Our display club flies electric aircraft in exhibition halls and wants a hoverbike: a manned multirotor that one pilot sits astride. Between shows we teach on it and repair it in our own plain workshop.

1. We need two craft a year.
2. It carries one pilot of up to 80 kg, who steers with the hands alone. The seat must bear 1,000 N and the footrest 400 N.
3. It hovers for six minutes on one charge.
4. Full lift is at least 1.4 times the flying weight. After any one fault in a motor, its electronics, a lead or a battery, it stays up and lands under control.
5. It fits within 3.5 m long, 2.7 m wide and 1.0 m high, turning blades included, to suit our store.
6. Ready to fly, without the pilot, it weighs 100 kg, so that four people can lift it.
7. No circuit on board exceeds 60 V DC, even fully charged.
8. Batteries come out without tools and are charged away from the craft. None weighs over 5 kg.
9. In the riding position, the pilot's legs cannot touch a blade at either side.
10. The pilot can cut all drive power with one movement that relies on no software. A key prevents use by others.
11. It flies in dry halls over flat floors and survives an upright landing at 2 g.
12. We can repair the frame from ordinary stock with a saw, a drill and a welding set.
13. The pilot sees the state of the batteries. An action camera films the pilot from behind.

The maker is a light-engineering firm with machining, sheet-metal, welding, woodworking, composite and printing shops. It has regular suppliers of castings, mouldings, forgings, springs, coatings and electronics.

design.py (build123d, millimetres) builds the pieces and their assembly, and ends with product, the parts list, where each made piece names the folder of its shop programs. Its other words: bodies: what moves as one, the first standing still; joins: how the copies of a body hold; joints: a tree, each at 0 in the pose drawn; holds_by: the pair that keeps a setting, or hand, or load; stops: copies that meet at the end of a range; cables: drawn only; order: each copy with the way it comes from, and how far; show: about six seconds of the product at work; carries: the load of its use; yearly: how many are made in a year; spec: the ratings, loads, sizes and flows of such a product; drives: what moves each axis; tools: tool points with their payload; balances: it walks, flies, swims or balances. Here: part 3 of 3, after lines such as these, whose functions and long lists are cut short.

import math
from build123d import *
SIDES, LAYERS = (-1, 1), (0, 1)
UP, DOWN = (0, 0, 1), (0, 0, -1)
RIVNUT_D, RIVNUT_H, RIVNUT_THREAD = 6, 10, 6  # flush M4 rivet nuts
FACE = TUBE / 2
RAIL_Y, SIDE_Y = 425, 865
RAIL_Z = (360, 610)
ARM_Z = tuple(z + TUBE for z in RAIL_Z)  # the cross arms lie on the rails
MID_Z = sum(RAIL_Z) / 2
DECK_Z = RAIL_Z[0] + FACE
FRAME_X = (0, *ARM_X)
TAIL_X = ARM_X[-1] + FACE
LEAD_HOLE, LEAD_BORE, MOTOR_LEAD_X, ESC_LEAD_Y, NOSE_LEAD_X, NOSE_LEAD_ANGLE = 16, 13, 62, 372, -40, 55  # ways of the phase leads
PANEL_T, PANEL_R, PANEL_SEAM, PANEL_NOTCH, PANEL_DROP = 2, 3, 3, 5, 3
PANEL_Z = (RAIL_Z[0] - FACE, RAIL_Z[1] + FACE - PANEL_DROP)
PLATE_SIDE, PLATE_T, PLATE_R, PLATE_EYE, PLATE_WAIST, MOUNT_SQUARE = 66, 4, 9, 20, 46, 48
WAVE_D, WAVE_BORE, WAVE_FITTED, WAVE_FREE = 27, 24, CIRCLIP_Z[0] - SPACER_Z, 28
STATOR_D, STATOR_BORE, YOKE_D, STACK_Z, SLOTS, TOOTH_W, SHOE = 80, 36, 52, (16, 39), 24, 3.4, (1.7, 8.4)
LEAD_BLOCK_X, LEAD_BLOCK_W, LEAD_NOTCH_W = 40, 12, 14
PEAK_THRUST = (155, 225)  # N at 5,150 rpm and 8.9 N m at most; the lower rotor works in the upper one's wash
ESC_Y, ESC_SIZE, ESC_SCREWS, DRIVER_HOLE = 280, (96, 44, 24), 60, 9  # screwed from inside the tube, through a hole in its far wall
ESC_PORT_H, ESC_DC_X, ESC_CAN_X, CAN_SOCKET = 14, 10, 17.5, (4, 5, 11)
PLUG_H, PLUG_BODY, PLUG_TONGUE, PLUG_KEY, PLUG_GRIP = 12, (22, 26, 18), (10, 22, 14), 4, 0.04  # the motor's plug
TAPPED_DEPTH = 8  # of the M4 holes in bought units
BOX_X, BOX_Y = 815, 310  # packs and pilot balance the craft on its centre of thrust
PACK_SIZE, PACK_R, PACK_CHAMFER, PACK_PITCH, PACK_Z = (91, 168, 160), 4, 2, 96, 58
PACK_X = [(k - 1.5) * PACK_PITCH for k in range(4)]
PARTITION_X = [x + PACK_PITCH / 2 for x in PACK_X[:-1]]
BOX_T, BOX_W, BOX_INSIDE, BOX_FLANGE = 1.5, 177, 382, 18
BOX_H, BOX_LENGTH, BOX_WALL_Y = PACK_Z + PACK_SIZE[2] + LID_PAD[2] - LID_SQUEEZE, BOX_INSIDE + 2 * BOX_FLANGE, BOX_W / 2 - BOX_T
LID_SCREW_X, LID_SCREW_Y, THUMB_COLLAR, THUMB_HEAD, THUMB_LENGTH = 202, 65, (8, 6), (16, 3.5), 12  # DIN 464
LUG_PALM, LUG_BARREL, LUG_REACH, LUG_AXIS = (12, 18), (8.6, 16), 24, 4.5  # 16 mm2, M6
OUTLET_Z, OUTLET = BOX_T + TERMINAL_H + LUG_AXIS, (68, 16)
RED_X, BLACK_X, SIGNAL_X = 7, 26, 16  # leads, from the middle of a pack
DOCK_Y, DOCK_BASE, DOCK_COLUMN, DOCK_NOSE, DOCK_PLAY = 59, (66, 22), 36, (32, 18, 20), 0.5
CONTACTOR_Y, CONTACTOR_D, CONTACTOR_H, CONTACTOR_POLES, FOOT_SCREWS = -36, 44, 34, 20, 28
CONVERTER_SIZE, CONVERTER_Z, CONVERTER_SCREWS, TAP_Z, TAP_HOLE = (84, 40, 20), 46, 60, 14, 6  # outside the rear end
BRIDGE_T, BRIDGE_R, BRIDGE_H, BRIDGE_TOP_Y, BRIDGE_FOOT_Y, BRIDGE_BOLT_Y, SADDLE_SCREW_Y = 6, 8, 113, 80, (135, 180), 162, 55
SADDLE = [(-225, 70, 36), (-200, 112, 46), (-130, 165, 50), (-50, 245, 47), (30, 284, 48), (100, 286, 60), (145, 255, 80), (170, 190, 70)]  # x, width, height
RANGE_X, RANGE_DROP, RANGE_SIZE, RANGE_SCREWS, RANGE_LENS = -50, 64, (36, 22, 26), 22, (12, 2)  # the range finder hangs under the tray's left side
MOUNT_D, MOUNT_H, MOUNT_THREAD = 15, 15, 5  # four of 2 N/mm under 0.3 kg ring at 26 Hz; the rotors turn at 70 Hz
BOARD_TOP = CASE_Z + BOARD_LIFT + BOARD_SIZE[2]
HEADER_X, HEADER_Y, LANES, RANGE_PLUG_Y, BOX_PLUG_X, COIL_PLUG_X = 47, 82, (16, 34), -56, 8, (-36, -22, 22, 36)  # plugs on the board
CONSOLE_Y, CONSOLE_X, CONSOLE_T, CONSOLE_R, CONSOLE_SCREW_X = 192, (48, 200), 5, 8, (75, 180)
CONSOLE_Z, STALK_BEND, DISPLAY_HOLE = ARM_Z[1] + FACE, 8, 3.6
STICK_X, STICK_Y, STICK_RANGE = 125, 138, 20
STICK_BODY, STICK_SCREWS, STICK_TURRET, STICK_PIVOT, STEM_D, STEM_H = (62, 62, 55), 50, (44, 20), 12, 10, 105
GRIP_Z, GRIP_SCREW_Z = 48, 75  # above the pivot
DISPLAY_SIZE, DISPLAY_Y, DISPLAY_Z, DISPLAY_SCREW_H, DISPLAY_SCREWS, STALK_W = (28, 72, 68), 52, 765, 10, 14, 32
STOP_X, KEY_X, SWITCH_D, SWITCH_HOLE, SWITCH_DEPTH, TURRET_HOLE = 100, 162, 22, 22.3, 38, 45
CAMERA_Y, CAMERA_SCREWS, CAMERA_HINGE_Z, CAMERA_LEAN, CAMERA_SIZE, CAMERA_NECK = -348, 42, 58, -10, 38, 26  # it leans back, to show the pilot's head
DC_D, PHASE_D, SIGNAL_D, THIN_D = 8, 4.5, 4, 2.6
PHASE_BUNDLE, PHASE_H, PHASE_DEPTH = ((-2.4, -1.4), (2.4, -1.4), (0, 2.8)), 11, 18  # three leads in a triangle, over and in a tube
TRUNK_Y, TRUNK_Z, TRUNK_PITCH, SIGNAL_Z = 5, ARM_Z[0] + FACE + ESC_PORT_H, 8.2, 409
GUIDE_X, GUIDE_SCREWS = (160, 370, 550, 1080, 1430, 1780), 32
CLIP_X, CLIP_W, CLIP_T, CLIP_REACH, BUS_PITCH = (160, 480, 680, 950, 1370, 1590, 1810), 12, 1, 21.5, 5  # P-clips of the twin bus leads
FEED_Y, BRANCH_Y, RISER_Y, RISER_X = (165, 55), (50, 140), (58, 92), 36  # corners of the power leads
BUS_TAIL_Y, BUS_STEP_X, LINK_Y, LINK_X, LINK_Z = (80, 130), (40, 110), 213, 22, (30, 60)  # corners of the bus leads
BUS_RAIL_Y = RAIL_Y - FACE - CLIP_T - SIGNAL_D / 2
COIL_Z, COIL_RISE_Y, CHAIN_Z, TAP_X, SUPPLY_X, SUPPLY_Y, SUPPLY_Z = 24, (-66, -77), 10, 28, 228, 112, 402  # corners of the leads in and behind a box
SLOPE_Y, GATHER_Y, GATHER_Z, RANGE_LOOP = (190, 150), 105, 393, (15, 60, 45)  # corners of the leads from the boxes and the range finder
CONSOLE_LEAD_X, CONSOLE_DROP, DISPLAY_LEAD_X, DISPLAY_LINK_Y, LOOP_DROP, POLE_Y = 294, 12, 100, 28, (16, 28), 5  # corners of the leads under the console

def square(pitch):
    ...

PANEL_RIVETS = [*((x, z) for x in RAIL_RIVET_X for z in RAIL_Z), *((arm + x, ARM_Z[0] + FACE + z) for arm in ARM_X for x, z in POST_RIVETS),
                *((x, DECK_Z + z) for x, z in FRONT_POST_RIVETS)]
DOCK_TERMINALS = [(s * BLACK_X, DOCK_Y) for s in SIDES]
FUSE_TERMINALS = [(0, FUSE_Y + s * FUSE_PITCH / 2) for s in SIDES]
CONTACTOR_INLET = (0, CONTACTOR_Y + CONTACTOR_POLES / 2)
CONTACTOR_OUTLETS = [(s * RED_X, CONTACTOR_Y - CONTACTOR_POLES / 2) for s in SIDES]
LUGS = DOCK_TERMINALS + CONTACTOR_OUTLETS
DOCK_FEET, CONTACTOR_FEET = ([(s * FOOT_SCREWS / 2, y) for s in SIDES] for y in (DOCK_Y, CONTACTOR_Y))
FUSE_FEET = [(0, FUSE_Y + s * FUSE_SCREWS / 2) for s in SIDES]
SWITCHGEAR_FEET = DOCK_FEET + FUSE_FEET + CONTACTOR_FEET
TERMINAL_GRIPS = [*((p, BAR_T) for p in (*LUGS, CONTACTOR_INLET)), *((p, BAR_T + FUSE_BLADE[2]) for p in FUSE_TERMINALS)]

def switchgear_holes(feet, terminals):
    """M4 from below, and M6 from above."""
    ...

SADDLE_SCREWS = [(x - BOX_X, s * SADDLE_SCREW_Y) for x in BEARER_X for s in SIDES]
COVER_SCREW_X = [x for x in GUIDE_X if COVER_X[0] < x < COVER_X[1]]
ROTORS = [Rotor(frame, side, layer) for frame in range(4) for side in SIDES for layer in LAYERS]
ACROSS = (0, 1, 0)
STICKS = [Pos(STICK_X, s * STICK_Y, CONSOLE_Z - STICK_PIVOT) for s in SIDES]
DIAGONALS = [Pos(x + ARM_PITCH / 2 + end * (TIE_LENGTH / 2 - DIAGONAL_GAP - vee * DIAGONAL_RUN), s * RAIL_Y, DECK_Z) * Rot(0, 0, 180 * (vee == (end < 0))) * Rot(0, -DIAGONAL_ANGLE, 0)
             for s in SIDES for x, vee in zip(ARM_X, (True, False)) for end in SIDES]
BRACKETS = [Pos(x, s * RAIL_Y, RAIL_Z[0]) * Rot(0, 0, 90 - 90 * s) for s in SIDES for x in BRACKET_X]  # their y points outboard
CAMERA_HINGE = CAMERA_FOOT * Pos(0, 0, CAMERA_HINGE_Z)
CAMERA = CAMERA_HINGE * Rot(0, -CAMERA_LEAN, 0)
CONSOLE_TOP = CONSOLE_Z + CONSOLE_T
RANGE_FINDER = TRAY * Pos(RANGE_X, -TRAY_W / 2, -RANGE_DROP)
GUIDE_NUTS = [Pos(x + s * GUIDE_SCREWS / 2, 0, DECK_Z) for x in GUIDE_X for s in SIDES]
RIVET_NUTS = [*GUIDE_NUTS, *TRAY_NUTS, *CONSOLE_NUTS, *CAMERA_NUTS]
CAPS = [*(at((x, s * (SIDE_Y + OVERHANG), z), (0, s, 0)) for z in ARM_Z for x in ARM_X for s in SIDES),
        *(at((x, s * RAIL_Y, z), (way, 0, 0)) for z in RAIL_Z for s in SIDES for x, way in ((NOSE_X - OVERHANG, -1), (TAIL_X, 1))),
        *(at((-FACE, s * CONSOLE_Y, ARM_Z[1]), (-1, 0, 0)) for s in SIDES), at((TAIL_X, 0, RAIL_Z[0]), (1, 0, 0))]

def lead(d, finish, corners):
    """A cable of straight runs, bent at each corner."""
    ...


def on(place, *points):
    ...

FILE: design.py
def phase_leads(r):
    """From the winding down into the tube, along its inside, and up to the controller's plug; those of the nose pass round the front post."""
    port = ESC_Y + ESC_SIZE[0] / 2 + PLUG_BODY[0]
    for across, lift in PHASE_BUNDLE:
        high, deep = PHASE_H + lift, lift - PHASE_DEPTH
        points = [*on(r.plate, (LEAD_BLOCK_X, across, high)), *on(r.grommets[0], (lift, across, high), (lift, across, deep)), *on(r.grommets[1], (-lift, across, deep))]
        if r.frame:
            points += on(r.grommets[1], (-lift, across, high)) + on(r.cross, (port, -across, high))
        else:
            turn = -r.side * r.way * NOSE_LEAD_ANGLE
            turned = Vector(-lift, across).rotate(Axis.Z, -turn)
            mitre = turned.Y * math.tan(math.radians(math.copysign(90, turn) - turn) / 2)
            high, slant = ESC_PORT_H - turned.X, -NOSE_LEAD_X / math.cos(math.radians(turn)) - mitre
            points += on(r.grommets[1] * Rot(0, 0, turn), (turned.X, turned.Y, high), (slant, turned.Y, high))
            points.append((points[-1].X, r.side * port, points[-1].Z))
        yield lead(PHASE_D, "black rubber", points)


def power_leads(r):
    """From the lugs on a pack's contactor and dock into the trunk under the saddle, each pack on a level of its own, and along a cross tube to the controller."""
    ahead = -1 if r.frame < 2 else 1
    box_side = -ahead * r.side  # the rear rotors are fed from the other side
    slot = (0, 3)[r.layer] if r.frame in (1, 2) else (1, 2)[r.layer]
    x, level = BOX_X + PACK_X[slot], TRUNK_Z + TRUNK_PITCH * (2 * slot + (box_side > 0))
    outlet_z, port_z = DECK_Z + OUTLET_Z, r.z + r.way * ESC_PORT_H
    for finish, (offset, terminal_y), column in (("red rubber", CONTACTOR_OUTLETS[1], -box_side), ("black rubber", DOCK_TERMINALS[1], box_side)):
        x0 = x + ahead * offset
        start = [(x0, box_side * (BOX_Y + terminal_y - LUG_REACH), outlet_z)]
        x1 = FRAME_X[r.frame] - ahead * column * r.side * ESC_DC_X
        x2 = x1 + (RISER_X if r.layer and not r.frame else 0)  # behind the middle bar
        trunk = [(x0, box_side * FEED_Y[0], outlet_z), (x0, box_side * FEED_Y[1], level), (x0, column * TRUNK_Y, level), (x2, column * TRUNK_Y, level)]
        branch = [(x2, r.side * RISER_Y[0], level), (x2, r.side * RISER_Y[0], port_z), (x2, r.side * RISER_Y[1], port_z)] if r.layer else [(x1, r.side * BRANCH_Y[0], level)]
        yield lead(DC_D, finish, start + trunk + branch + [(x1, r.side * BRANCH_Y[1], port_z), (x1, r.side * (ESC_Y - ESC_SIZE[0] / 2), port_z)])


def bus_leads(r):
    """What reaches this controller: a bus from the computer at the tail, elsewhere the twin lead from the one behind; at the nose also the twin lead between the layers."""
    inner, outer = (r.side * (ESC_Y + s * (ESC_SIZE[0] / 2 - CAN_SOCKET[0])) for s in SIDES)
    port = lambda q, lift=0: q.z + q.way * (ESC_PORT_H + lift)
    if r.frame == 3:
        lane, x = r.side * LANES[1 - r.layer], BOX_X + HEADER_X
        rise = [(r.x, lane, port(r))] if r.layer else [(r.x, r.side * BUS_TAIL_Y[0], SIGNAL_Z), (r.x, r.side * BUS_TAIL_Y[1], port(r))]
        yield lead(SIGNAL_D, "grey rubber", [(x, lane, BOARD_TOP), (x, lane, SIGNAL_Z), (r.x, lane, SIGNAL_Z), *rise, (r.x, inner, port(r))])
        return
    behind, (near, far) = ROTORS[ROTORS.index(r) + 4], BUS_STEP_X
    x0, x1, y = behind.x - ESC_CAN_X, FRAME_X[r.frame] + ESC_CAN_X, r.side * BUS_RAIL_Y
    for lift in (-BUS_PITCH / 2, BUS_PITCH / 2):
        z, z0, z1 = RAIL_Z[r.layer] + r.way * (CLIP_REACH + lift), port(behind, lift), port(r, lift)
        yield lead(SIGNAL_D, "grey rubber", [(x0, outer, z0), (x0, y, z0), (x0 - near, y, z0), (x0 - far, y, z), (x1 + far, y, z), (x1 + near, y, z1), (x1, y, z1), (x1, outer, z1)])
        if not r.frame and not r.layer:
            link_y, rise = r.side * (LINK_Y + lift), MID_Z - z1
            half = [(0, inner, rise), (0, link_y, rise), (0, link_y, LINK_Z[1]), (LINK_X, link_y, LINK_Z[0])]
            yield lead(SIGNAL_D, "grey rubber", [*((u, v, MID_Z - w) for u, v, w in half), *((u, v, MID_Z + w) for u, v, w in reversed(half))])


def box_leads(side):
    """Those of the left box mirror the right one's."""
    inside = lambda *points: [(BOX_X + x, side * (BOX_Y + y), DECK_Z + z) for x, y, z in points]
    between = lambda *points: [(BOX_X + x, side * y, z) for x, y, z in points]
    slope = lambda x: between((x, SLOPE_Y[0], DECK_Z + OUTLET_Z), (x, SLOPE_Y[1], GATHER_Z))
    header = lambda x, z: between((x, HEADER_Y, z), (x, HEADER_Y, BOARD_TOP))
    for x, plug in zip(PACK_X, COIL_PLUG_X):
        coil = inside((x, CONTACTOR_Y - CONTACTOR_D / 2, COIL_Z), (x, COIL_RISE_Y[0], COIL_Z), (x, COIL_RISE_Y[1], OUTLET_Z))
        under_bridge = [(x, GATHER_Y, GATHER_Z)] if abs(x) > PACK_PITCH else []
        yield lead(THIN_D, "yellow rubber", coil + slope(x) + between(*under_bridge, (plug, GATHER_Y, GATHER_Z)) + header(plug, GATHER_Z))
    for a, b in zip(PACK_X, PACK_X[1:]):
        yield lead(THIN_D, "grey rubber", inside((a + DOCK_BASE[0] / 2, DOCK_Y, CHAIN_Z), (b - DOCK_BASE[0] / 2, DOCK_Y, CHAIN_Z)))
    face, data, tap = DOCK_Y - DOCK_BASE[1] / 2, PACK_X[1] + SIGNAL_X, PACK_X[-1] + TAP_X
    yield lead(THIN_D, "grey rubber", inside((data, face, OUTLET_Z)) + slope(data) + between((-BOX_PLUG_X, GATHER_Y, GATHER_Z)) + header(-BOX_PLUG_X, GATHER_Z))
    middle, back = (BOX_INSIDE / 2 + BOX_T + k * CONVERTER_SIZE[2] for k in (0.5, 1))
    yield lead(THIN_D, "red rubber", inside((tap, face, TAP_Z), (tap, 0, TAP_Z), (middle, 0, TAP_Z), (middle, 0, CONVERTER_Z - CONVERTER_SIZE[1] / 2)))
    outlet = inside(*((x, -CONVERTER_SCREWS / 2, CONVERTER_Z) for x in (back, SUPPLY_X)))
    yield lead(SIGNAL_D, "red rubber", outlet + between((SUPPLY_X, SUPPLY_Y, SUPPLY_Z), (BOX_PLUG_X, SUPPLY_Y, SUPPLY_Z)) + header(BOX_PLUG_X, SUPPLY_Z))


def console_leads():
    x0, x1, z = BOX_X - HEADER_X, CONSOLE_LEAD_X, CONSOLE_Z - CONSOLE_DROP
    front, foot = CONSOLE_X[0] - DISPLAY_SIZE[0] / 2, CONSOLE_TOP - SWITCH_DEPTH
    lane = lambda y: [(x0, y, BOARD_TOP), (x0, y, SIGNAL_Z)]
    riser = lambda y, top: lane(y) + [(x1, y, SIGNAL_Z), (x1, y, top)]
    for s in SIDES:
        yield lead(SIGNAL_D, "grey rubber", riser(s * LANES[1], z) + [(x1, s * STICK_Y, z), (STICK_X + STICK_BODY[0] / 2, s * STICK_Y, z)])
        for e, x, drop in zip((1, -1), (KEY_X, STOP_X), LOOP_DROP):
            yield lead(THIN_D, "yellow rubber", riser(s * (LANES[0] + e * THIN_D / 2), foot - drop) + [(x, s * POLE_Y, foot - drop), (x, s * POLE_Y, foot)])
    aside = [(DISPLAY_LEAD_X, 0, SIGNAL_Z), (DISPLAY_LEAD_X, DISPLAY_Y, SIGNAL_Z), (DISPLAY_LEAD_X, DISPLAY_Y, z)]
    yield lead(SIGNAL_D, "black rubber", lane(0) + aside + [(front, DISPLAY_Y, z), (front, DISPLAY_Y, DISPLAY_Z)])
    yield lead(THIN_D, "black rubber", [(front, s * DISPLAY_LINK_Y, DISPLAY_Z - k * CONSOLE_DROP) for s, k in ((1, 0), (1, 1), (-1, 1), (-1, 0))])


def range_lead():
    """It loops aft and up the outside of the tray."""
    (straight, run, rise), x0 = RANGE_LOOP, BOX_X - HEADER_X
    x, y, z = on(RANGE_FINDER, (RANGE_SIZE[0] / 2, -RANGE_SIZE[1] / 2, 0))[0]
    return lead(THIN_D, "black rubber", [(x, y, z), (x + straight, y, z), (x + run, y, z + rise), (x + run, y, SIGNAL_Z), (x0, RANGE_PLUG_Y, SIGNAL_Z), (x0, RANGE_PLUG_Y, BOARD_TOP)])


def camera_lead():
    x0, x1, y = BOX_X + HEADER_X, TAIL_X + SIGNAL_D, CAMERA_Y + CAMERA_SIZE
    port = on(CAMERA, (0, CAMERA_SIZE / 2, CAMERA_NECK + CAMERA_SIZE / 2))[0]
    return lead(THIN_D, "black rubber", [(x0, 0, BOARD_TOP), (x0, 0, SIGNAL_Z), (x1, 0, SIGNAL_Z), (x1, 0, ARM_Z[1]), (x1, y, ARM_Z[1]), (x1, y, CAMERA_HINGE.position.Z), (port.X, y, port.Z), port])


CABLES = [*(c for r in ROTORS for c in (*phase_leads(r), *power_leads(r), *bus_leads(r))), *(c for s in SIDES for c in box_leads(s)), *console_leads(), range_lead(), camera_lead()]


# Product

def names(piece, count, lot=0):
    """That many copies of a piece; lot 1 is the next as many."""
    return [f"{piece}-{lot * count + k + 1}" for k in range(count)]


def pick(piece, *numbers):
    return [f"{piece}-{n}" for n in numbers]


def put(copies, way=UP, travel=400, **more):
    return {"put": [copies] if isinstance(copies, str) else copies, "from": list(way), "travel": travel, **more}


def lead_in(copies, *moves, **more):
    return {"put": [copies] if isinstance(copies, str) else copies, "path": [list(m) for m in moves], **more}


def made(name, material, finish, **more):
    return {name: {"folder": name.lower().replace(" ", "_"), "material": material, "finish": finish, **more}}


def unit(name, sold_as, finish, material, grams, **more):
    return {name: {"bought": sold_as, "finish": finish, "material": material, "grams": grams, **more}}


def thread(d, start, end, male=False, pitch=None):
    return {"male": male, "d": d, "pitch": pitch or {3: 0.5, 4: 0.7, 5: 0.8, 6: 1}[d], "from": list(start), "to": list(end)}


def tapped(holes):
    """The threads of a bought unit's holes."""
    return [thread(d, mouth, Vector(mouth) + Vector(way) * depth) for mouth, way, d, depth in holes]


def propeller_name(r):
    return f"Propeller {'CCW' if r.spin > 0 else 'CW'}-{[q for q in ROTORS if q.spin == r.spin].index(r) + 1}"


RAILS = {(s, layer): f"{level} {hand} rail-1" for s, hand in zip(SIDES, ("left", "right")) for layer, level in enumerate(("Lower", "Upper"))}
CROSS_TUBES = [["Front bar-1", *pick("Cross arm", 1, 2, 3)], ["Front bar-2", *pick("Cross arm", 4, 5), "Tail arm-1"]]
CAPPED = [*(CROSS_TUBES[layer][f] for layer in LAYERS for f in (1, 2, 3) for s in SIDES), *(RAILS[s, layer] for layer in LAYERS for s in SIDES for end in SIDES),
          *names("Console tube", 2), "Rear spine-1"]
NUT_TUBES = [*("Front spine-1" if x < BOX_X else "Rear spine-1" for x in GUIDE_X for s in SIDES),
             *(tube for tube in (*names("Bearer", 2), *names("Console tube", 2), "Tail arm-1") for s in SIDES)]
BRACES = {-1: "Left brace", 1: "Right brace"}
TUBE_ALLOY, SHEET_ALLOY, BRIGHT, BLACK = "aluminium 6061-T6", "aluminium 5052-H32", "aluminium", "black plastic"
STICK_UNIT, STATOR_UNIT = "two-axis dual-channel Hall joystick 3.3 V, sprung to centre", "wound outrunner stator 80 x 23, 24 slots, 52 V 3.4 kW, 120 rpm/V"
SWITCH_THREAD = [thread(SWITCH_D, (0, 0, 0), (0, 0, -14), True, 1.5)]


def carrier(r):
    """The tube that a motor stands on."""
    return CROSS_TUBES[r.layer][r.frame] if r.frame else RAILS[r.side, r.layer]


def welds():
    """TIG fillets: the lattice in one flat jig, the skids with their brackets clamped on the finished lattice."""
    for layer in LAYERS:
        for k, s in enumerate(SIDES):
            rail, arms = RAILS[s, layer], CROSS_TUBES[layer][1:]
            yield from ([rail, tube] for tube in (*CROSS_TUBES[layer], f"Tie-{9 + layer}", f"Front post-{k + 1}", f"{BRACES[s]}-{layer + 1}"))
            yield [arms[0], f"{BRACES[s]}-{layer + 1}"]
            yield from ([tie, arms[bay + end]] for bay, tie in enumerate(names("Tie", 2, 2 * layer + k)) for end in (0, 1))
            yield from ([f"Post-{2 * f + k + 1}", rail if layer else arm] for f, arm in enumerate(arms))
    for k, s in enumerate(SIDES):
        yield from ([RAILS[s, 0], bearer] for bearer in names("Bearer", 2))
        yield from ([RAILS[s, layer], diagonal] for layer in LAYERS for diagonal in names("Diagonal", 4, k))
        yield from zip(names("Skid bracket", 4, k), (f"Skid-{k + 1}", *names("Skid strut", 2, k), f"Skid-{k + 1}"))
        yield from ([f"Console tube-{k + 1}", tube] for tube in CROSS_TUBES[1][:2])
        yield from ([f"Skid-{k + 1}", piece] for piece in (*names("Skid strut", 2, k), "Foot bar-1"))
        yield from ([f"Battery box-{k + 1}", piece] for piece in (f"Box end A-{k + 1}", f"Box end B-{k + 1}", *names("Pack cradle", 2, k)))  # spot welds
        yield ["Tie-11", f"Front post-{k + 1}"]
    yield from (["Front spine-1", tube] for tube in ("Front bar-1", "Cross arm-1", "Bearer-1"))
    yield from (["Rear spine-1", tube] for tube in ("Bearer-2", "Cross arm-2", "Cross arm-3"))
    yield from ([f"Motor plate-{k + 1}", carrier(r)] for k, r in enumerate(ROTORS))

def other_joins():
    yield from ([cap, tube, "press"] for cap, tube in zip(names("Tube cap", len(CAPS)), CAPPED))
    yield from ([insert, "Computer case-1", "press"] for insert in names("Case insert", 4))  # knurled, and melted in with a hot tip
    yield from ([nut, tube, "crimp"] for nut, tube in zip(names("Rivet nut", len(RIVET_NUTS)), NUT_TUBES))  # upset behind the wall
    yield ["Camera post-1", "Camera-1", "clamp"]
    for k, r in enumerate(ROTORS):
        n, cross = k + 1, CROSS_TUBES[r.layer][r.frame]
        yield [f"Stator stack-{n}", f"Motor base-{n}", "glue"]
        yield [f"Magnet ring-{n}", f"Motor bell-{n}", "glue"]
        yield [f"Motor shaft-{n}", f"Motor bell-{n}", "press"]
        yield from ([clip, f"Motor base-{n}", "snap"] for clip in names("Bearing circlip", 2, k))
        yield [f"Bearing outer ring-{2 * n}", f"Motor base-{n}", "glue"]  # retaining compound, against creep
        yield from ([ring, f"Motor shaft-{n}", "press"] for ring in names("Bearing inner ring", 2, k))
        yield [f"Phase plug-{n}", f"Speed controller-{n}", "press"]
        yield from ([ring, carrier(r), "snap"] for ring in names("Lead grommet", 2, k))
        yield [f"Cable tie-{n}" if n < len(ROTORS) else "Cable strap-1", cross, "tie"]
    for k in range(2):
        yield from ([ring, f"Battery box-{k + 1}", "snap"] for ring in names("Outlet grommet", 4, k))
        yield [f"Tap grommet-{k + 1}", f"Box end A-{k + 1}", "snap"]
        yield from ([strip, cradle, "glue"] for lot, cradle in enumerate(names("Pack cradle", 2, k), 2 * k) for strip in names("Floor pad", 4, lot))
        yield from ([strip, f"Box lid-{k + 1}", "glue"] for strip in names("Lid pad", 2, k))
        yield from ([nut, f"Box end {hand}-{k + 1}", "press"] for nut, hand in zip(names("Box lid nut", 4, k), "BBAA"))


def facing(place):
    return (place * Pos(UP)).position - place.position


def frame_steps():
    yield {"put": [RAILS[s, 0] for s in SIDES]}
    yield put(["Tie-9", "Front bar-1", *names("Bearer", 2)])
    yield put(["Front spine-1", "Rear spine-1"])
    for layer in LAYERS:
        if layer:
            yield put([*names("Post", 6), *names("Front post", 2)])
            yield put("Tie-11")
            yield put(names("Diagonal", len(DIAGONALS)))
            yield put([RAILS[s, 1] for s in SIDES])
            yield put(["Tie-10", "Front bar-2"])
        yield put(CROSS_TUBES[layer][1:])
        yield put([*names("Tie", 4, layer), *(f"{name}-{layer + 1}" for name in BRACES.values())])
        for k, r in enumerate(ROTORS):
            if r.layer == layer:
                yield lead_in(f"Motor plate-{k + 1}", r.axis * 20, r.inboard * -150)
    yield put(names("Console tube", 2))
    yield {"group": "skids", "steps": [{"put": ["Foot bar-1"]}, *(put(f"Skid-{k + 1}", (0, s, 0), 60) for k, s in enumerate(SIDES)), put(names("Skid strut", 4)),
                                      put(names("Skid bracket", len(BRACKETS)))]}
    yield put(names("Crush sleeve", 12))
    yield from (lead_in(names("Crush sleeve", 4, 3 + k), (0, -s * 40, 0)) for k, s in enumerate(SIDES))
    yield put("@skids", DOWN)
    for k, s in enumerate(SIDES):
        yield lead_in(names("Skid bolt", 4, k), (0, s * 60, 0), (0, 0, -200))
        yield lead_in(names("Skid nut", 4, k), (0, -s * 30, 0))
        hinge = {"at": [0, s * (RAIL_Y + FACE + PANEL_T), PANEL_Z[1]], "axis": [s, 0, 0], "angle": 60}
        yield lead_in([f"Front panel-{k + 1}", f"Rear panel-{k + 1}"], (0, 0, -55), (0, s * 520, 0), turn=hinge)
        yield lead_in(names("Panel rivet", len(PANEL_RIVETS), k), (0, s * 40, 0))
        yield from (lead_in(names(piece, 2 * len(CLIP_X), k), (0, -s * 20, 0)) for piece in ("Cable clip", "Clip rivet"))
    yield from (put(cap, facing(place), 40) for cap, place in zip(names("Tube cap", len(CAPS)), CAPS))
    nuts = zip(names("Rivet nut", len(RIVET_NUTS)), RIVET_NUTS)
    yield from (lead_in([first, second], facing(place) * 20) for (first, place), (second, _) in zip(nuts, nuts))


def drive_steps(k, r):
    n, out, back = k + 1, r.axis, -r.axis
    bearings, clips = list(zip(names("Bearing outer ring", 2, k), names("Bearing inner ring", 2, k))), names("Bearing circlip", 2, k)
    yield lead_in(names("Lead grommet", 2, k), out * 30)
    yield lead_in(f"Speed controller-{n}", out * 40)
    yield put(names("Controller screw", 2, k), back, 60)
    yield {"group": f"bell {n}", "steps": [{"put": [f"Motor bell-{n}"]}, put(f"Motor shaft-{n}", out, 70), put(f"Magnet ring-{n}", back, 50)]}
    yield {"group": f"motor {n}", "steps": [
        {"put": [f"Motor base-{n}"]}, put(list(bearings[0]), out, 50), put([f"Bearing spacer-{n}", f"Preload spring-{n}"], out, 40), put(clips[0], out, 20),
        put(list(bearings[1]), out, 20), put(clips[1], out, 20), put([f"Stator stack-{n}", f"Stator winding-{n}"], out, 50), put(f"@bell {n}", out, 50),
        put(f"Shaft retainer-{n}", back, 20), put(f"Retainer screw-{n}", back, 30),
        put(propeller_name(r), out, 40), put(f"Propeller clamp-{n}", out, 30), put(names("Propeller screw", 4, k), out, 40)]}
    yield lead_in(f"@motor {n}", out * 6, r.inboard * -500)
    yield put(names("Motor screw", 4, k), back, 60)
    yield lead_in(f"Phase plug-{n}", (0, r.side * 15, 0), out * 40)


def box_steps(k, s):
    n, deep = k + 1, BOX_H + BOX_FLANGE
    each = lambda piece, count=1: names(piece, count * len(PACK_X), k)
    yield {"group": f"box {n}", "steps": [
        {"put": [f"Battery box-{n}"]}, put([f"Box end A-{n}", f"Box end B-{n}"], UP, deep), put(names("Pack cradle", 2, k), UP, deep),
        *(lead_in(names("Box lid nut", 2, 2 * k + lot), (0, 0, -20), (end * 40, 0, 0)) for lot, end in enumerate(SIDES)),
        put([f"Converter-{n}", f"Tap grommet-{n}"], (1, 0, 0), 30), put(names("Converter screw", 2, k), (-1, 0, 0), 30), put(each("Outlet grommet"), (0, -s, 0), 20),
        put([*each("Floor pad", 2), *each("Fuse holder"), *each("Contactor")], UP, deep), put(each("Pack dock"), UP, deep), put(each("Switchgear screw", len(SWITCHGEAR_FEET)), DOWN, 30),
        put(each("Fuse link"), UP, deep), put([*each("Fuse"), *each("Cable lug", len(LUGS))], UP, deep), put(each("Terminal screw", len(TERMINAL_GRIPS)), UP, deep)]}
    yield put(f"@box {n}")
    yield put(names("Box bolt", 4, k))
    yield put(names("Box nut", 4, k), DOWN)
    yield put(names("Box partition", len(PARTITION_X), k))
    yield put(each("Battery pack"))
    yield {"group": f"lid {n}", "steps": [{"put": [f"Box lid-{n}"]}, put(names("Lid pad", 2, k), DOWN, 90)]}
    yield put(f"@lid {n}")
    yield put(names("Box lid screw", 4, k))


def cockpit_steps():
    yield put(names("Loom guide", len(GUIDE_X)))
    yield put(names("Guide screw", len(GUIDE_NUTS)))
    yield put("Trunk cover-1")
    yield put(names("Cover screw", len(COVER_SCREW_X)))
    yield {"group": "computer", "steps": [{"put": ["Computer case-1"]}, put(names("Case insert", 4), UP, 30), put("Flight computer-1", UP, 40), put("Computer lid-1", UP, 40),
                                         put(names("Computer lid screw", 4), UP, 40)]}
    yield {"group": "avionics", "steps": [{"put": ["Avionics tray-1"]}, put(names("Rubber mount", 4), UP, 60), put(names("Mount screw", 4), DOWN, 30),
                                         put("@computer", UP, 60), put(names("Case screw", 4), UP, 60), put("Range finder-1", (0, -1, 0), 30),
                                         put(names("Range finder screw", 2), ACROSS, 30)]}
    yield {"group": "seat", "steps": [{"put": ["Saddle-1"]}, put(names("Saddle bridge", 2), DOWN, 40), put(names("Saddle screw", 4), DOWN, 140)]}
    yield put("@seat")
    yield put("Lap belt-1")
    yield put(names("Bridge bolt", 4))
    yield put(names("Bridge nut", 4), DOWN)
    yield put("@avionics", DOWN)
    yield put(names("Tray screw", 4), DOWN)
    yield {"group": "console", "steps": [
        {"put": ["Console-1"]}, *(put([f"Stick {part}-{n}" for part in ("base", "gimbal", "stem")], DOWN, 120) for n in (1, 2)), put(names("Stick screw", 8), UP, 140),
        put(names("Stick grip", 2), UP, 80), put(names("Grip screw", 2), (1, 0, 0), 120), put(names("Display", 2), (-1, 0, 0), 40), put(names("Display screw", 4), (1, 0, 0), 180),
        put(["Stop button-1", "Key switch-1"], UP, 220), put(names("Switch nut", 2), DOWN, 70)]}
    yield put("@console")
    yield put(names("Console screw", 4))
    yield put("Camera post-1")
    yield put(names("Camera post screw", 2))
    yield put("Camera-1")
    yield put("Clamp lever-1", (0, -1, 0), 600)
    yield put("Camera nut-1", (0, 1, 0), 1400)
    yield {"put": [*names("Cable tie", len(ROTORS) - 1), "Cable strap-1"], "in_place": "tied"}


def spin(turns, boost=lambda r: 0):
    return {r.name: r.spin * 360 * (turns + boost(r)) for r in ROTORS}


product = {
    "name": "Sixteen-rotor hoverbike",
    "yearly": 2,
    "pieces": {
        **{k: v for name in (*(rail[:-2] for rail in RAILS.values()), "Cross arm", "Tail arm", "Tie", "Front bar", "Bearer", "Front spine", "Rear spine", "Post", "Front post",
                             "Console tube", "Left brace", "Right brace", "Diagonal", "Motor plate", "Crush sleeve", "Skid", "Skid strut", "Skid bracket", "Foot bar",
                             "Motor base", "Motor bell", "Bearing spacer", "Propeller clamp")
           for k, v in made(name, TUBE_ALLOY, BRIGHT).items()},
        **{k: v for name in ("Saddle bridge", "Avionics tray", "Console", "Trunk cover") for k, v in made(name, SHEET_ALLOY, BRIGHT).items()},
        **{k: v for name in ("Battery box", "Box end A", "Box end B", "Box lid", "Pack cradle") for k, v in made(name, SHEET_ALLOY, "black paint").items()},
        **{k: v for name in ("Front panel", "Rear panel") for k, v in made(name, "PC", "#17332f plastic").items()},
        **made("Motor shaft", "stainless steel 303", "stainless steel"),
        **made("Shaft retainer", "stainless steel 304", "stainless steel"),
        **made("Box partition", "phenolic laminate", "#6b4423 plastic"),
        **made("Fuse link", "copper", "tin"),
        **made("Floor pad", "rubber EPDM", "black rubber"),
        **made("Lid pad", "foam", "dark grey foam"),
        **{k: v for name in ("Computer case", "Computer lid", "Stick grip", "Camera post", "Loom guide") for k, v in made(name, "PA12", BLACK).items()},
        **made("Flight computer", "FR4", "green plastic"),
        **unit("Stator stack", STATOR_UNIT, "dark grey paint", "electrical steel M270-35A", 425),
        **unit("Stator winding", STATOR_UNIT, "copper", "copper", 190),
        **unit("Magnet ring", "outrunner rotor ring 92 x 28 with 28 N45SH magnets", "black paint", "steel", 266),
        **unit("Bearing circlip", "circlip DIN 472 28 x 1.2", "blackened steel", "spring steel", 1.8, flexible=True),
        **unit("Preload spring", f"crest-to-crest wave spring for a 28 bore, free length {WAVE_FREE}, 40 N as fitted", "stainless steel", "stainless spring steel 301", 4),
        **unit("Propeller CCW", "carbon propeller 28 x 15 inch CCW, 5500 rpm", "#25282a plastic", "carbon fibre", 180),
        **unit("Propeller CW", "carbon propeller 28 x 15 inch CW, 5500 rpm", "#25282a plastic", "carbon fibre", 180),
        **unit("Speed controller", "brushless speed controller 60 V 120 A with two isolated CAN ports, heat sink and two fans 40 mm 1 W", "black paint", "aluminium", 265,
               threads=[thread(4, (s * ESC_SCREWS / 2, 0, 0), (s * ESC_SCREWS / 2, 0, TAPPED_DEPTH)) for s in SIDES]),
        **unit("Phase plug", "keyed three-pole motor plug 120 A with crimp contacts", BLACK, "PA6-GF30", 20),
        **unit("Battery pack", "quick-change lithium polymer battery pack 14S 52 V 14 Ah 25C with BMS protection, thermistor, precharge and fused 5 A tap", "#2b3440 plastic", "lithium polymer", 4500),
        **unit("Pack dock", "blind-mate battery connector 72 V 250 A with tap and data contacts", BLACK, "PBT", 80, threads=tapped(switchgear_holes(DOCK_FEET, DOCK_TERMINALS))),
        **unit("Fuse holder", "MIDI fuse holder 70 V 250 A, M6", BLACK, "PBT", 55, threads=tapped(switchgear_holes(FUSE_FEET, FUSE_TERMINALS))),
        **unit("Fuse", "MIDI bolt-down fuse 70 V 200 A", "tin", "copper", 5),
        **unit("Contactor", "sealed DC contactor 72 V 150 A, 250 A for a minute, twin outlet, coil 12 V 3 W", "light grey plastic", "PBT", 190,
               threads=tapped(switchgear_holes(CONTACTOR_FEET, [CONTACTOR_INLET, *CONTACTOR_OUTLETS]))),
        **unit("Cable lug", "crimp lug 16 mm2, M6", "tin", "copper", 7),
        **unit("Box lid screw", "knurled thumb screw DIN 464 M4 x 12", "stainless steel", "stainless steel 303", 8, threads=[thread(4, (0, 0, 0), (0, 0, -THUMB_LENGTH), True)]),
        **unit("Converter", "DC-DC converter 36-75 V to 12 V 5 A with remote on/off", BRIGHT, "aluminium", 130,
               threads=[thread(4, (s * CONVERTER_SCREWS / 2, 0, 0), (s * CONVERTER_SCREWS / 2, 0, TAPPED_DEPTH)) for s in SIDES]),
        **unit("Range finder", "laser range finder 0.1 to 12 m, serial, 5 V 0.6 W", BLACK, "ABS", 15,
               threads=[thread(3, (s * RANGE_SCREWS / 2, 0, 0), (s * RANGE_SCREWS / 2, -TAPPED_DEPTH, 0)) for s in SIDES]),
        **unit("Rubber mount", "silicone gel mount 15 x 15, 2 N/mm, M4 inserts", "light grey rubber", "silicone", 6,
               threads=[thread(4, (0, 0, 0), (0, 0, MOUNT_THREAD)), thread(4, (0, 0, MOUNT_H), (0, 0, MOUNT_H - MOUNT_THREAD))]),
        **unit("Saddle", "motorcycle solo saddle on a steel pan, four M6 nuts", "black leather", "steel", 1700, threads=[thread(6, (x, y, 0), (x, y, 14)) for x, y in SADDLE_SCREWS]),
        **unit("Lap belt", "two-point lap belt 48 mm with buckle and M8 anchor plates", "black fabric", "steel", 420),
        **unit("Stick base", STICK_UNIT, BLACK, "PA6-GF30", 170, threads=[thread(4, (x, y, STICK_PIVOT), (x, y, STICK_PIVOT - 9)) for x, y in square(STICK_SCREWS)]),
        **unit("Stick gimbal", STICK_UNIT, BLACK, "zinc", 35),
        **unit("Stick stem", STICK_UNIT, "blackened steel", "steel", 75, threads=[thread(4, (STEM_D / 2, 0, GRIP_SCREW_Z), (-STEM_D / 2, 0, GRIP_SCREW_Z))]),
        **unit("Display", "cased CAN display 2.4 inch, 5 V 0.6 W", BLACK, "ABS", 110,
               threads=[thread(3, (0, e * DISPLAY_SCREWS / 2, DISPLAY_SCREW_H), (-7, e * DISPLAY_SCREWS / 2, DISPLAY_SCREW_H)) for e in SIDES]),
        **unit("Stop button", "two-pole emergency stop switch 22 mm with guard collar, 24 V 5 A", "#8e1b14 plastic", "PA6", 55, threads=SWITCH_THREAD),
        **unit("Key switch", "two-pole key switch 22 mm, 24 V 5 A", "chrome", "zinc", 60, threads=SWITCH_THREAD),
        **unit("Switch nut", "panel nut M22 x 1.5", "zinc steel", "steel", 7, threads=[thread(SWITCH_D, (0, 0, 0), (0, 0, 4), pitch=1.5)]),
        **unit("Camera", "action camera 5 V 2 W in a hinged frame", BLACK, "PC", 90),
        **unit("Clamp lever", "clamping lever M5 x 25", BLACK, "steel", 30, threads=[thread(5, (0, 0, 0), (0, 0, -25), True)]),
        **unit("Tube cap", "ribbed plug for square tube 30 x 30 x 2", BLACK, "LDPE", 5),
        **unit("Lead grommet", "rubber grommet, hole 16, bore 13", "black rubber", "rubber EPDM", 1),
        **unit("Outlet grommet", "oval membrane grommet, slot 68 x 16", "black rubber", "rubber EPDM", 4),
        **unit("Tap grommet", "rubber grommet, hole 6, bore 3", "black rubber", "rubber EPDM", 0.3),
        **{k: v for name in ("Panel rivet", "Clip rivet") for k, v in unit(name, "blind rivet ISO 15977 4.8 x 8", BRIGHT, "aluminium", 0.7, set=True).items()},
        **unit("Rivet nut", "knurled rivet nut M4, flush head, grip 0.5 to 2.5", "zinc steel", "steel", 1.1,
               threads=[thread(4, (0, 0, RIVNUT_THREAD - RIVNUT_H), (0, 0, -RIVNUT_H))]),
        **unit("Cable clip", "P-clip for two 4 mm cables", BLACK, "PA6", 1),
        **unit("Cable tie", "cable tie 4.8 x 200", "light grey plastic", "PA6", 1),
        **unit("Cable strap", "hook-and-loop cable strap 25 mm", "black fabric", "fabric", 5),
        # Every machine screw without a lock nut, but for the thumb screws and those on terminals, is set with thread locker, which "joins" leaves out
        **{name: {"bought": size} for size, pieces in {
            "BEARING 6902": ("Bearing outer ring", "Bearing inner ring"),
            "ISO7380 M4x6": ("Mount screw",),
            "ISO7380 M4x8": ("Controller screw", "Switchgear screw", "Converter screw", "Case screw"),
            "ISO7380 M4x12": ("Tray screw", "Stick screw"),
            "ISO7380 M4x16": ("Console screw", "Camera post screw", "Guide screw"),
            "CLINCH M4": ("Box lid nut",), "ISO4762 M6x12": ("Terminal screw",), "ISO7380 M3x8": ("Range finder screw",), "TAPPING 4.2x13": ("Cover screw",),
            "ISO7040 M8": ("Skid nut", "Box nut", "Bridge nut"),
            "ISO4762 M5x12": ("Motor screw",), "ISO4762 M4x25": ("Propeller screw",), "ISO7380 M6x12": ("Retainer screw",),
            "ISO7380 M8x45": ("Box bolt",), "ISO7380 M8x50": ("Bridge bolt", "Skid bolt"), "ISO7380 M6x16": ("Saddle screw",), "ISO4762 M4x16": ("Grip screw",),
            "ISO7380 M3x10": ("Display screw",), "ISO4762 M3x12": ("Computer lid screw",), "INSERT M3x4": ("Case insert",), "ISO7040 M5": ("Camera nut",),
        }.items() for name in pieces},
    },
    "bodies": {
        "frame": [RAILS[-1, 0]],
        **{r.name: [*(f"{piece}-{k + 1}" for piece in ("Motor bell", "Motor shaft", "Magnet ring", "Bearing spacer", "Shaft retainer", "Retainer screw", "Propeller clamp")),
                    propeller_name(r), *names("Bearing inner ring", 2, k), *names("Propeller screw", 4, k)] for k, r in enumerate(ROTORS)},
        **{f"{hand} gimbal": [f"Stick gimbal-{n}"] for n, hand in ((1, "left"), (2, "right"))},
        **{f"{hand} stick": [f"Stick stem-{n}", f"Stick grip-{n}", f"Grip screw-{n}"] for n, hand in ((1, "left"), (2, "right"))},
    },
    "joins": [*([*pair, "weld"] for pair in welds()), *other_joins()],
    "joints": [
        *({"name": r.name, "type": "hinge", "on": "frame", "moves": r.name, "at": list(r.foot + r.axis * (PLATE_T + sum(STACK_Z) / 2)), "axis": list(UP)} for r in ROTORS),
        # A stick keeps no setting: the spring inside the bought unit returns it to centre
        *({"name": name, "type": "hinge", "on": parent, "moves": child, "at": list(STICKS[n - 1].position), "axis": axis, "range": [-STICK_RANGE, STICK_RANGE], "holds_by": pair}
          for n, hand, fore, across in ((1, "left", "climb", "yaw"), (2, "right", "pitch", "roll"))
          for name, parent, child, axis, pair in ((fore, "frame", f"{hand} gimbal", [0, 1, 0], [f"Stick gimbal-{n}", f"Stick base-{n}"]),
                                                  (across, f"{hand} gimbal", f"{hand} stick", [1, 0, 0], [f"Stick stem-{n}", f"Stick gimbal-{n}"]))),
    ],
    "stops": [{"joint": joint, "at": s * STICK_RANGE, "between": [f"Stick stem-{n}", f"Stick base-{n}"]} for joint, n in (("climb", 1), ("yaw", 1), ("pitch", 2), ("roll", 2)) for s in SIDES],
    # Direct drive: 0.08 N m an ampere, 80 A rated and 111 A peak; 5,150 rpm. A pair of rotors gives 42.7 N for each N m on its motors.
    # With pilot and harness it weighs 201 kg, centred 32 behind the centre of thrust: level hover takes 5.5 N m at the nose to 6.1 at the tail, about 4,150 rpm.
    # Peak thrust is 1.5 times the weight, and 1.3 times with one pack out.
    "drives": [{"joint": r.name, "by": [f"Stator stack-{k + 1}", f"Magnet ring-{k + 1}"], "rated": 6.4, "peak": 8.9, "speed": 30900, "brake": False} for k, r in enumerate(ROTORS)],
    "tools": [{"on": "Saddle-1", "at": [BOX_X + SADDLE[3][0], 0, DECK_Z + BRIDGE_H + SADDLE[3][2]], "payload_kg": 80}],
    "balances": True,
    "cables": CABLES,
    # The propellers go on with their motors, where a straight driver reaches them; they come off again, by a short key, for the check of directions
    "order": [*frame_steps(), *(step for k, r in enumerate(ROTORS) for step in drive_steps(k, r)), *(step for k, s in enumerate(SIDES) for step in box_steps(k, s)), *cockpit_steps()],
    "show": [
        {"move": spin(1), "seconds": 1},
        {"move": {**spin(5), "climb": STICK_RANGE}, "seconds": 1.2, "steady": True},
        {"move": {**spin(9, lambda r: r.frame > 1), "climb": 0, "pitch": -STICK_RANGE}, "seconds": 1.2, "steady": True},
        {"move": {**spin(13, lambda r: (r.frame > 1) + (r.side > 0)), "pitch": 0, "roll": STICK_RANGE}, "seconds": 1.2, "steady": True},
        {"move": {**spin(17, lambda r: (r.frame > 1) + (r.side > 0) + (r.spin < 0)), "roll": 0, "yaw": STICK_RANGE}, "seconds": 1.2, "steady": True},
        {"move": {**spin(21), "yaw": 0, "climb": -STICK_RANGE}, "seconds": 1.2},
    ],
    "carries": [{"on": ["Saddle-1"], "newtons": 1000}, {"on": ["Foot bar-1"], "newtons": 400}],
    "spec": {"grams": 100000, "volts": 52, "watts": 47000, "run_hours": 0.1,
             "loads": [{"on": f"Motor bell-{k + 1}", "newtons": PEAK_THRUST[r.layer], "way": list(UP)} for k, r in enumerate(ROTORS)]},
}
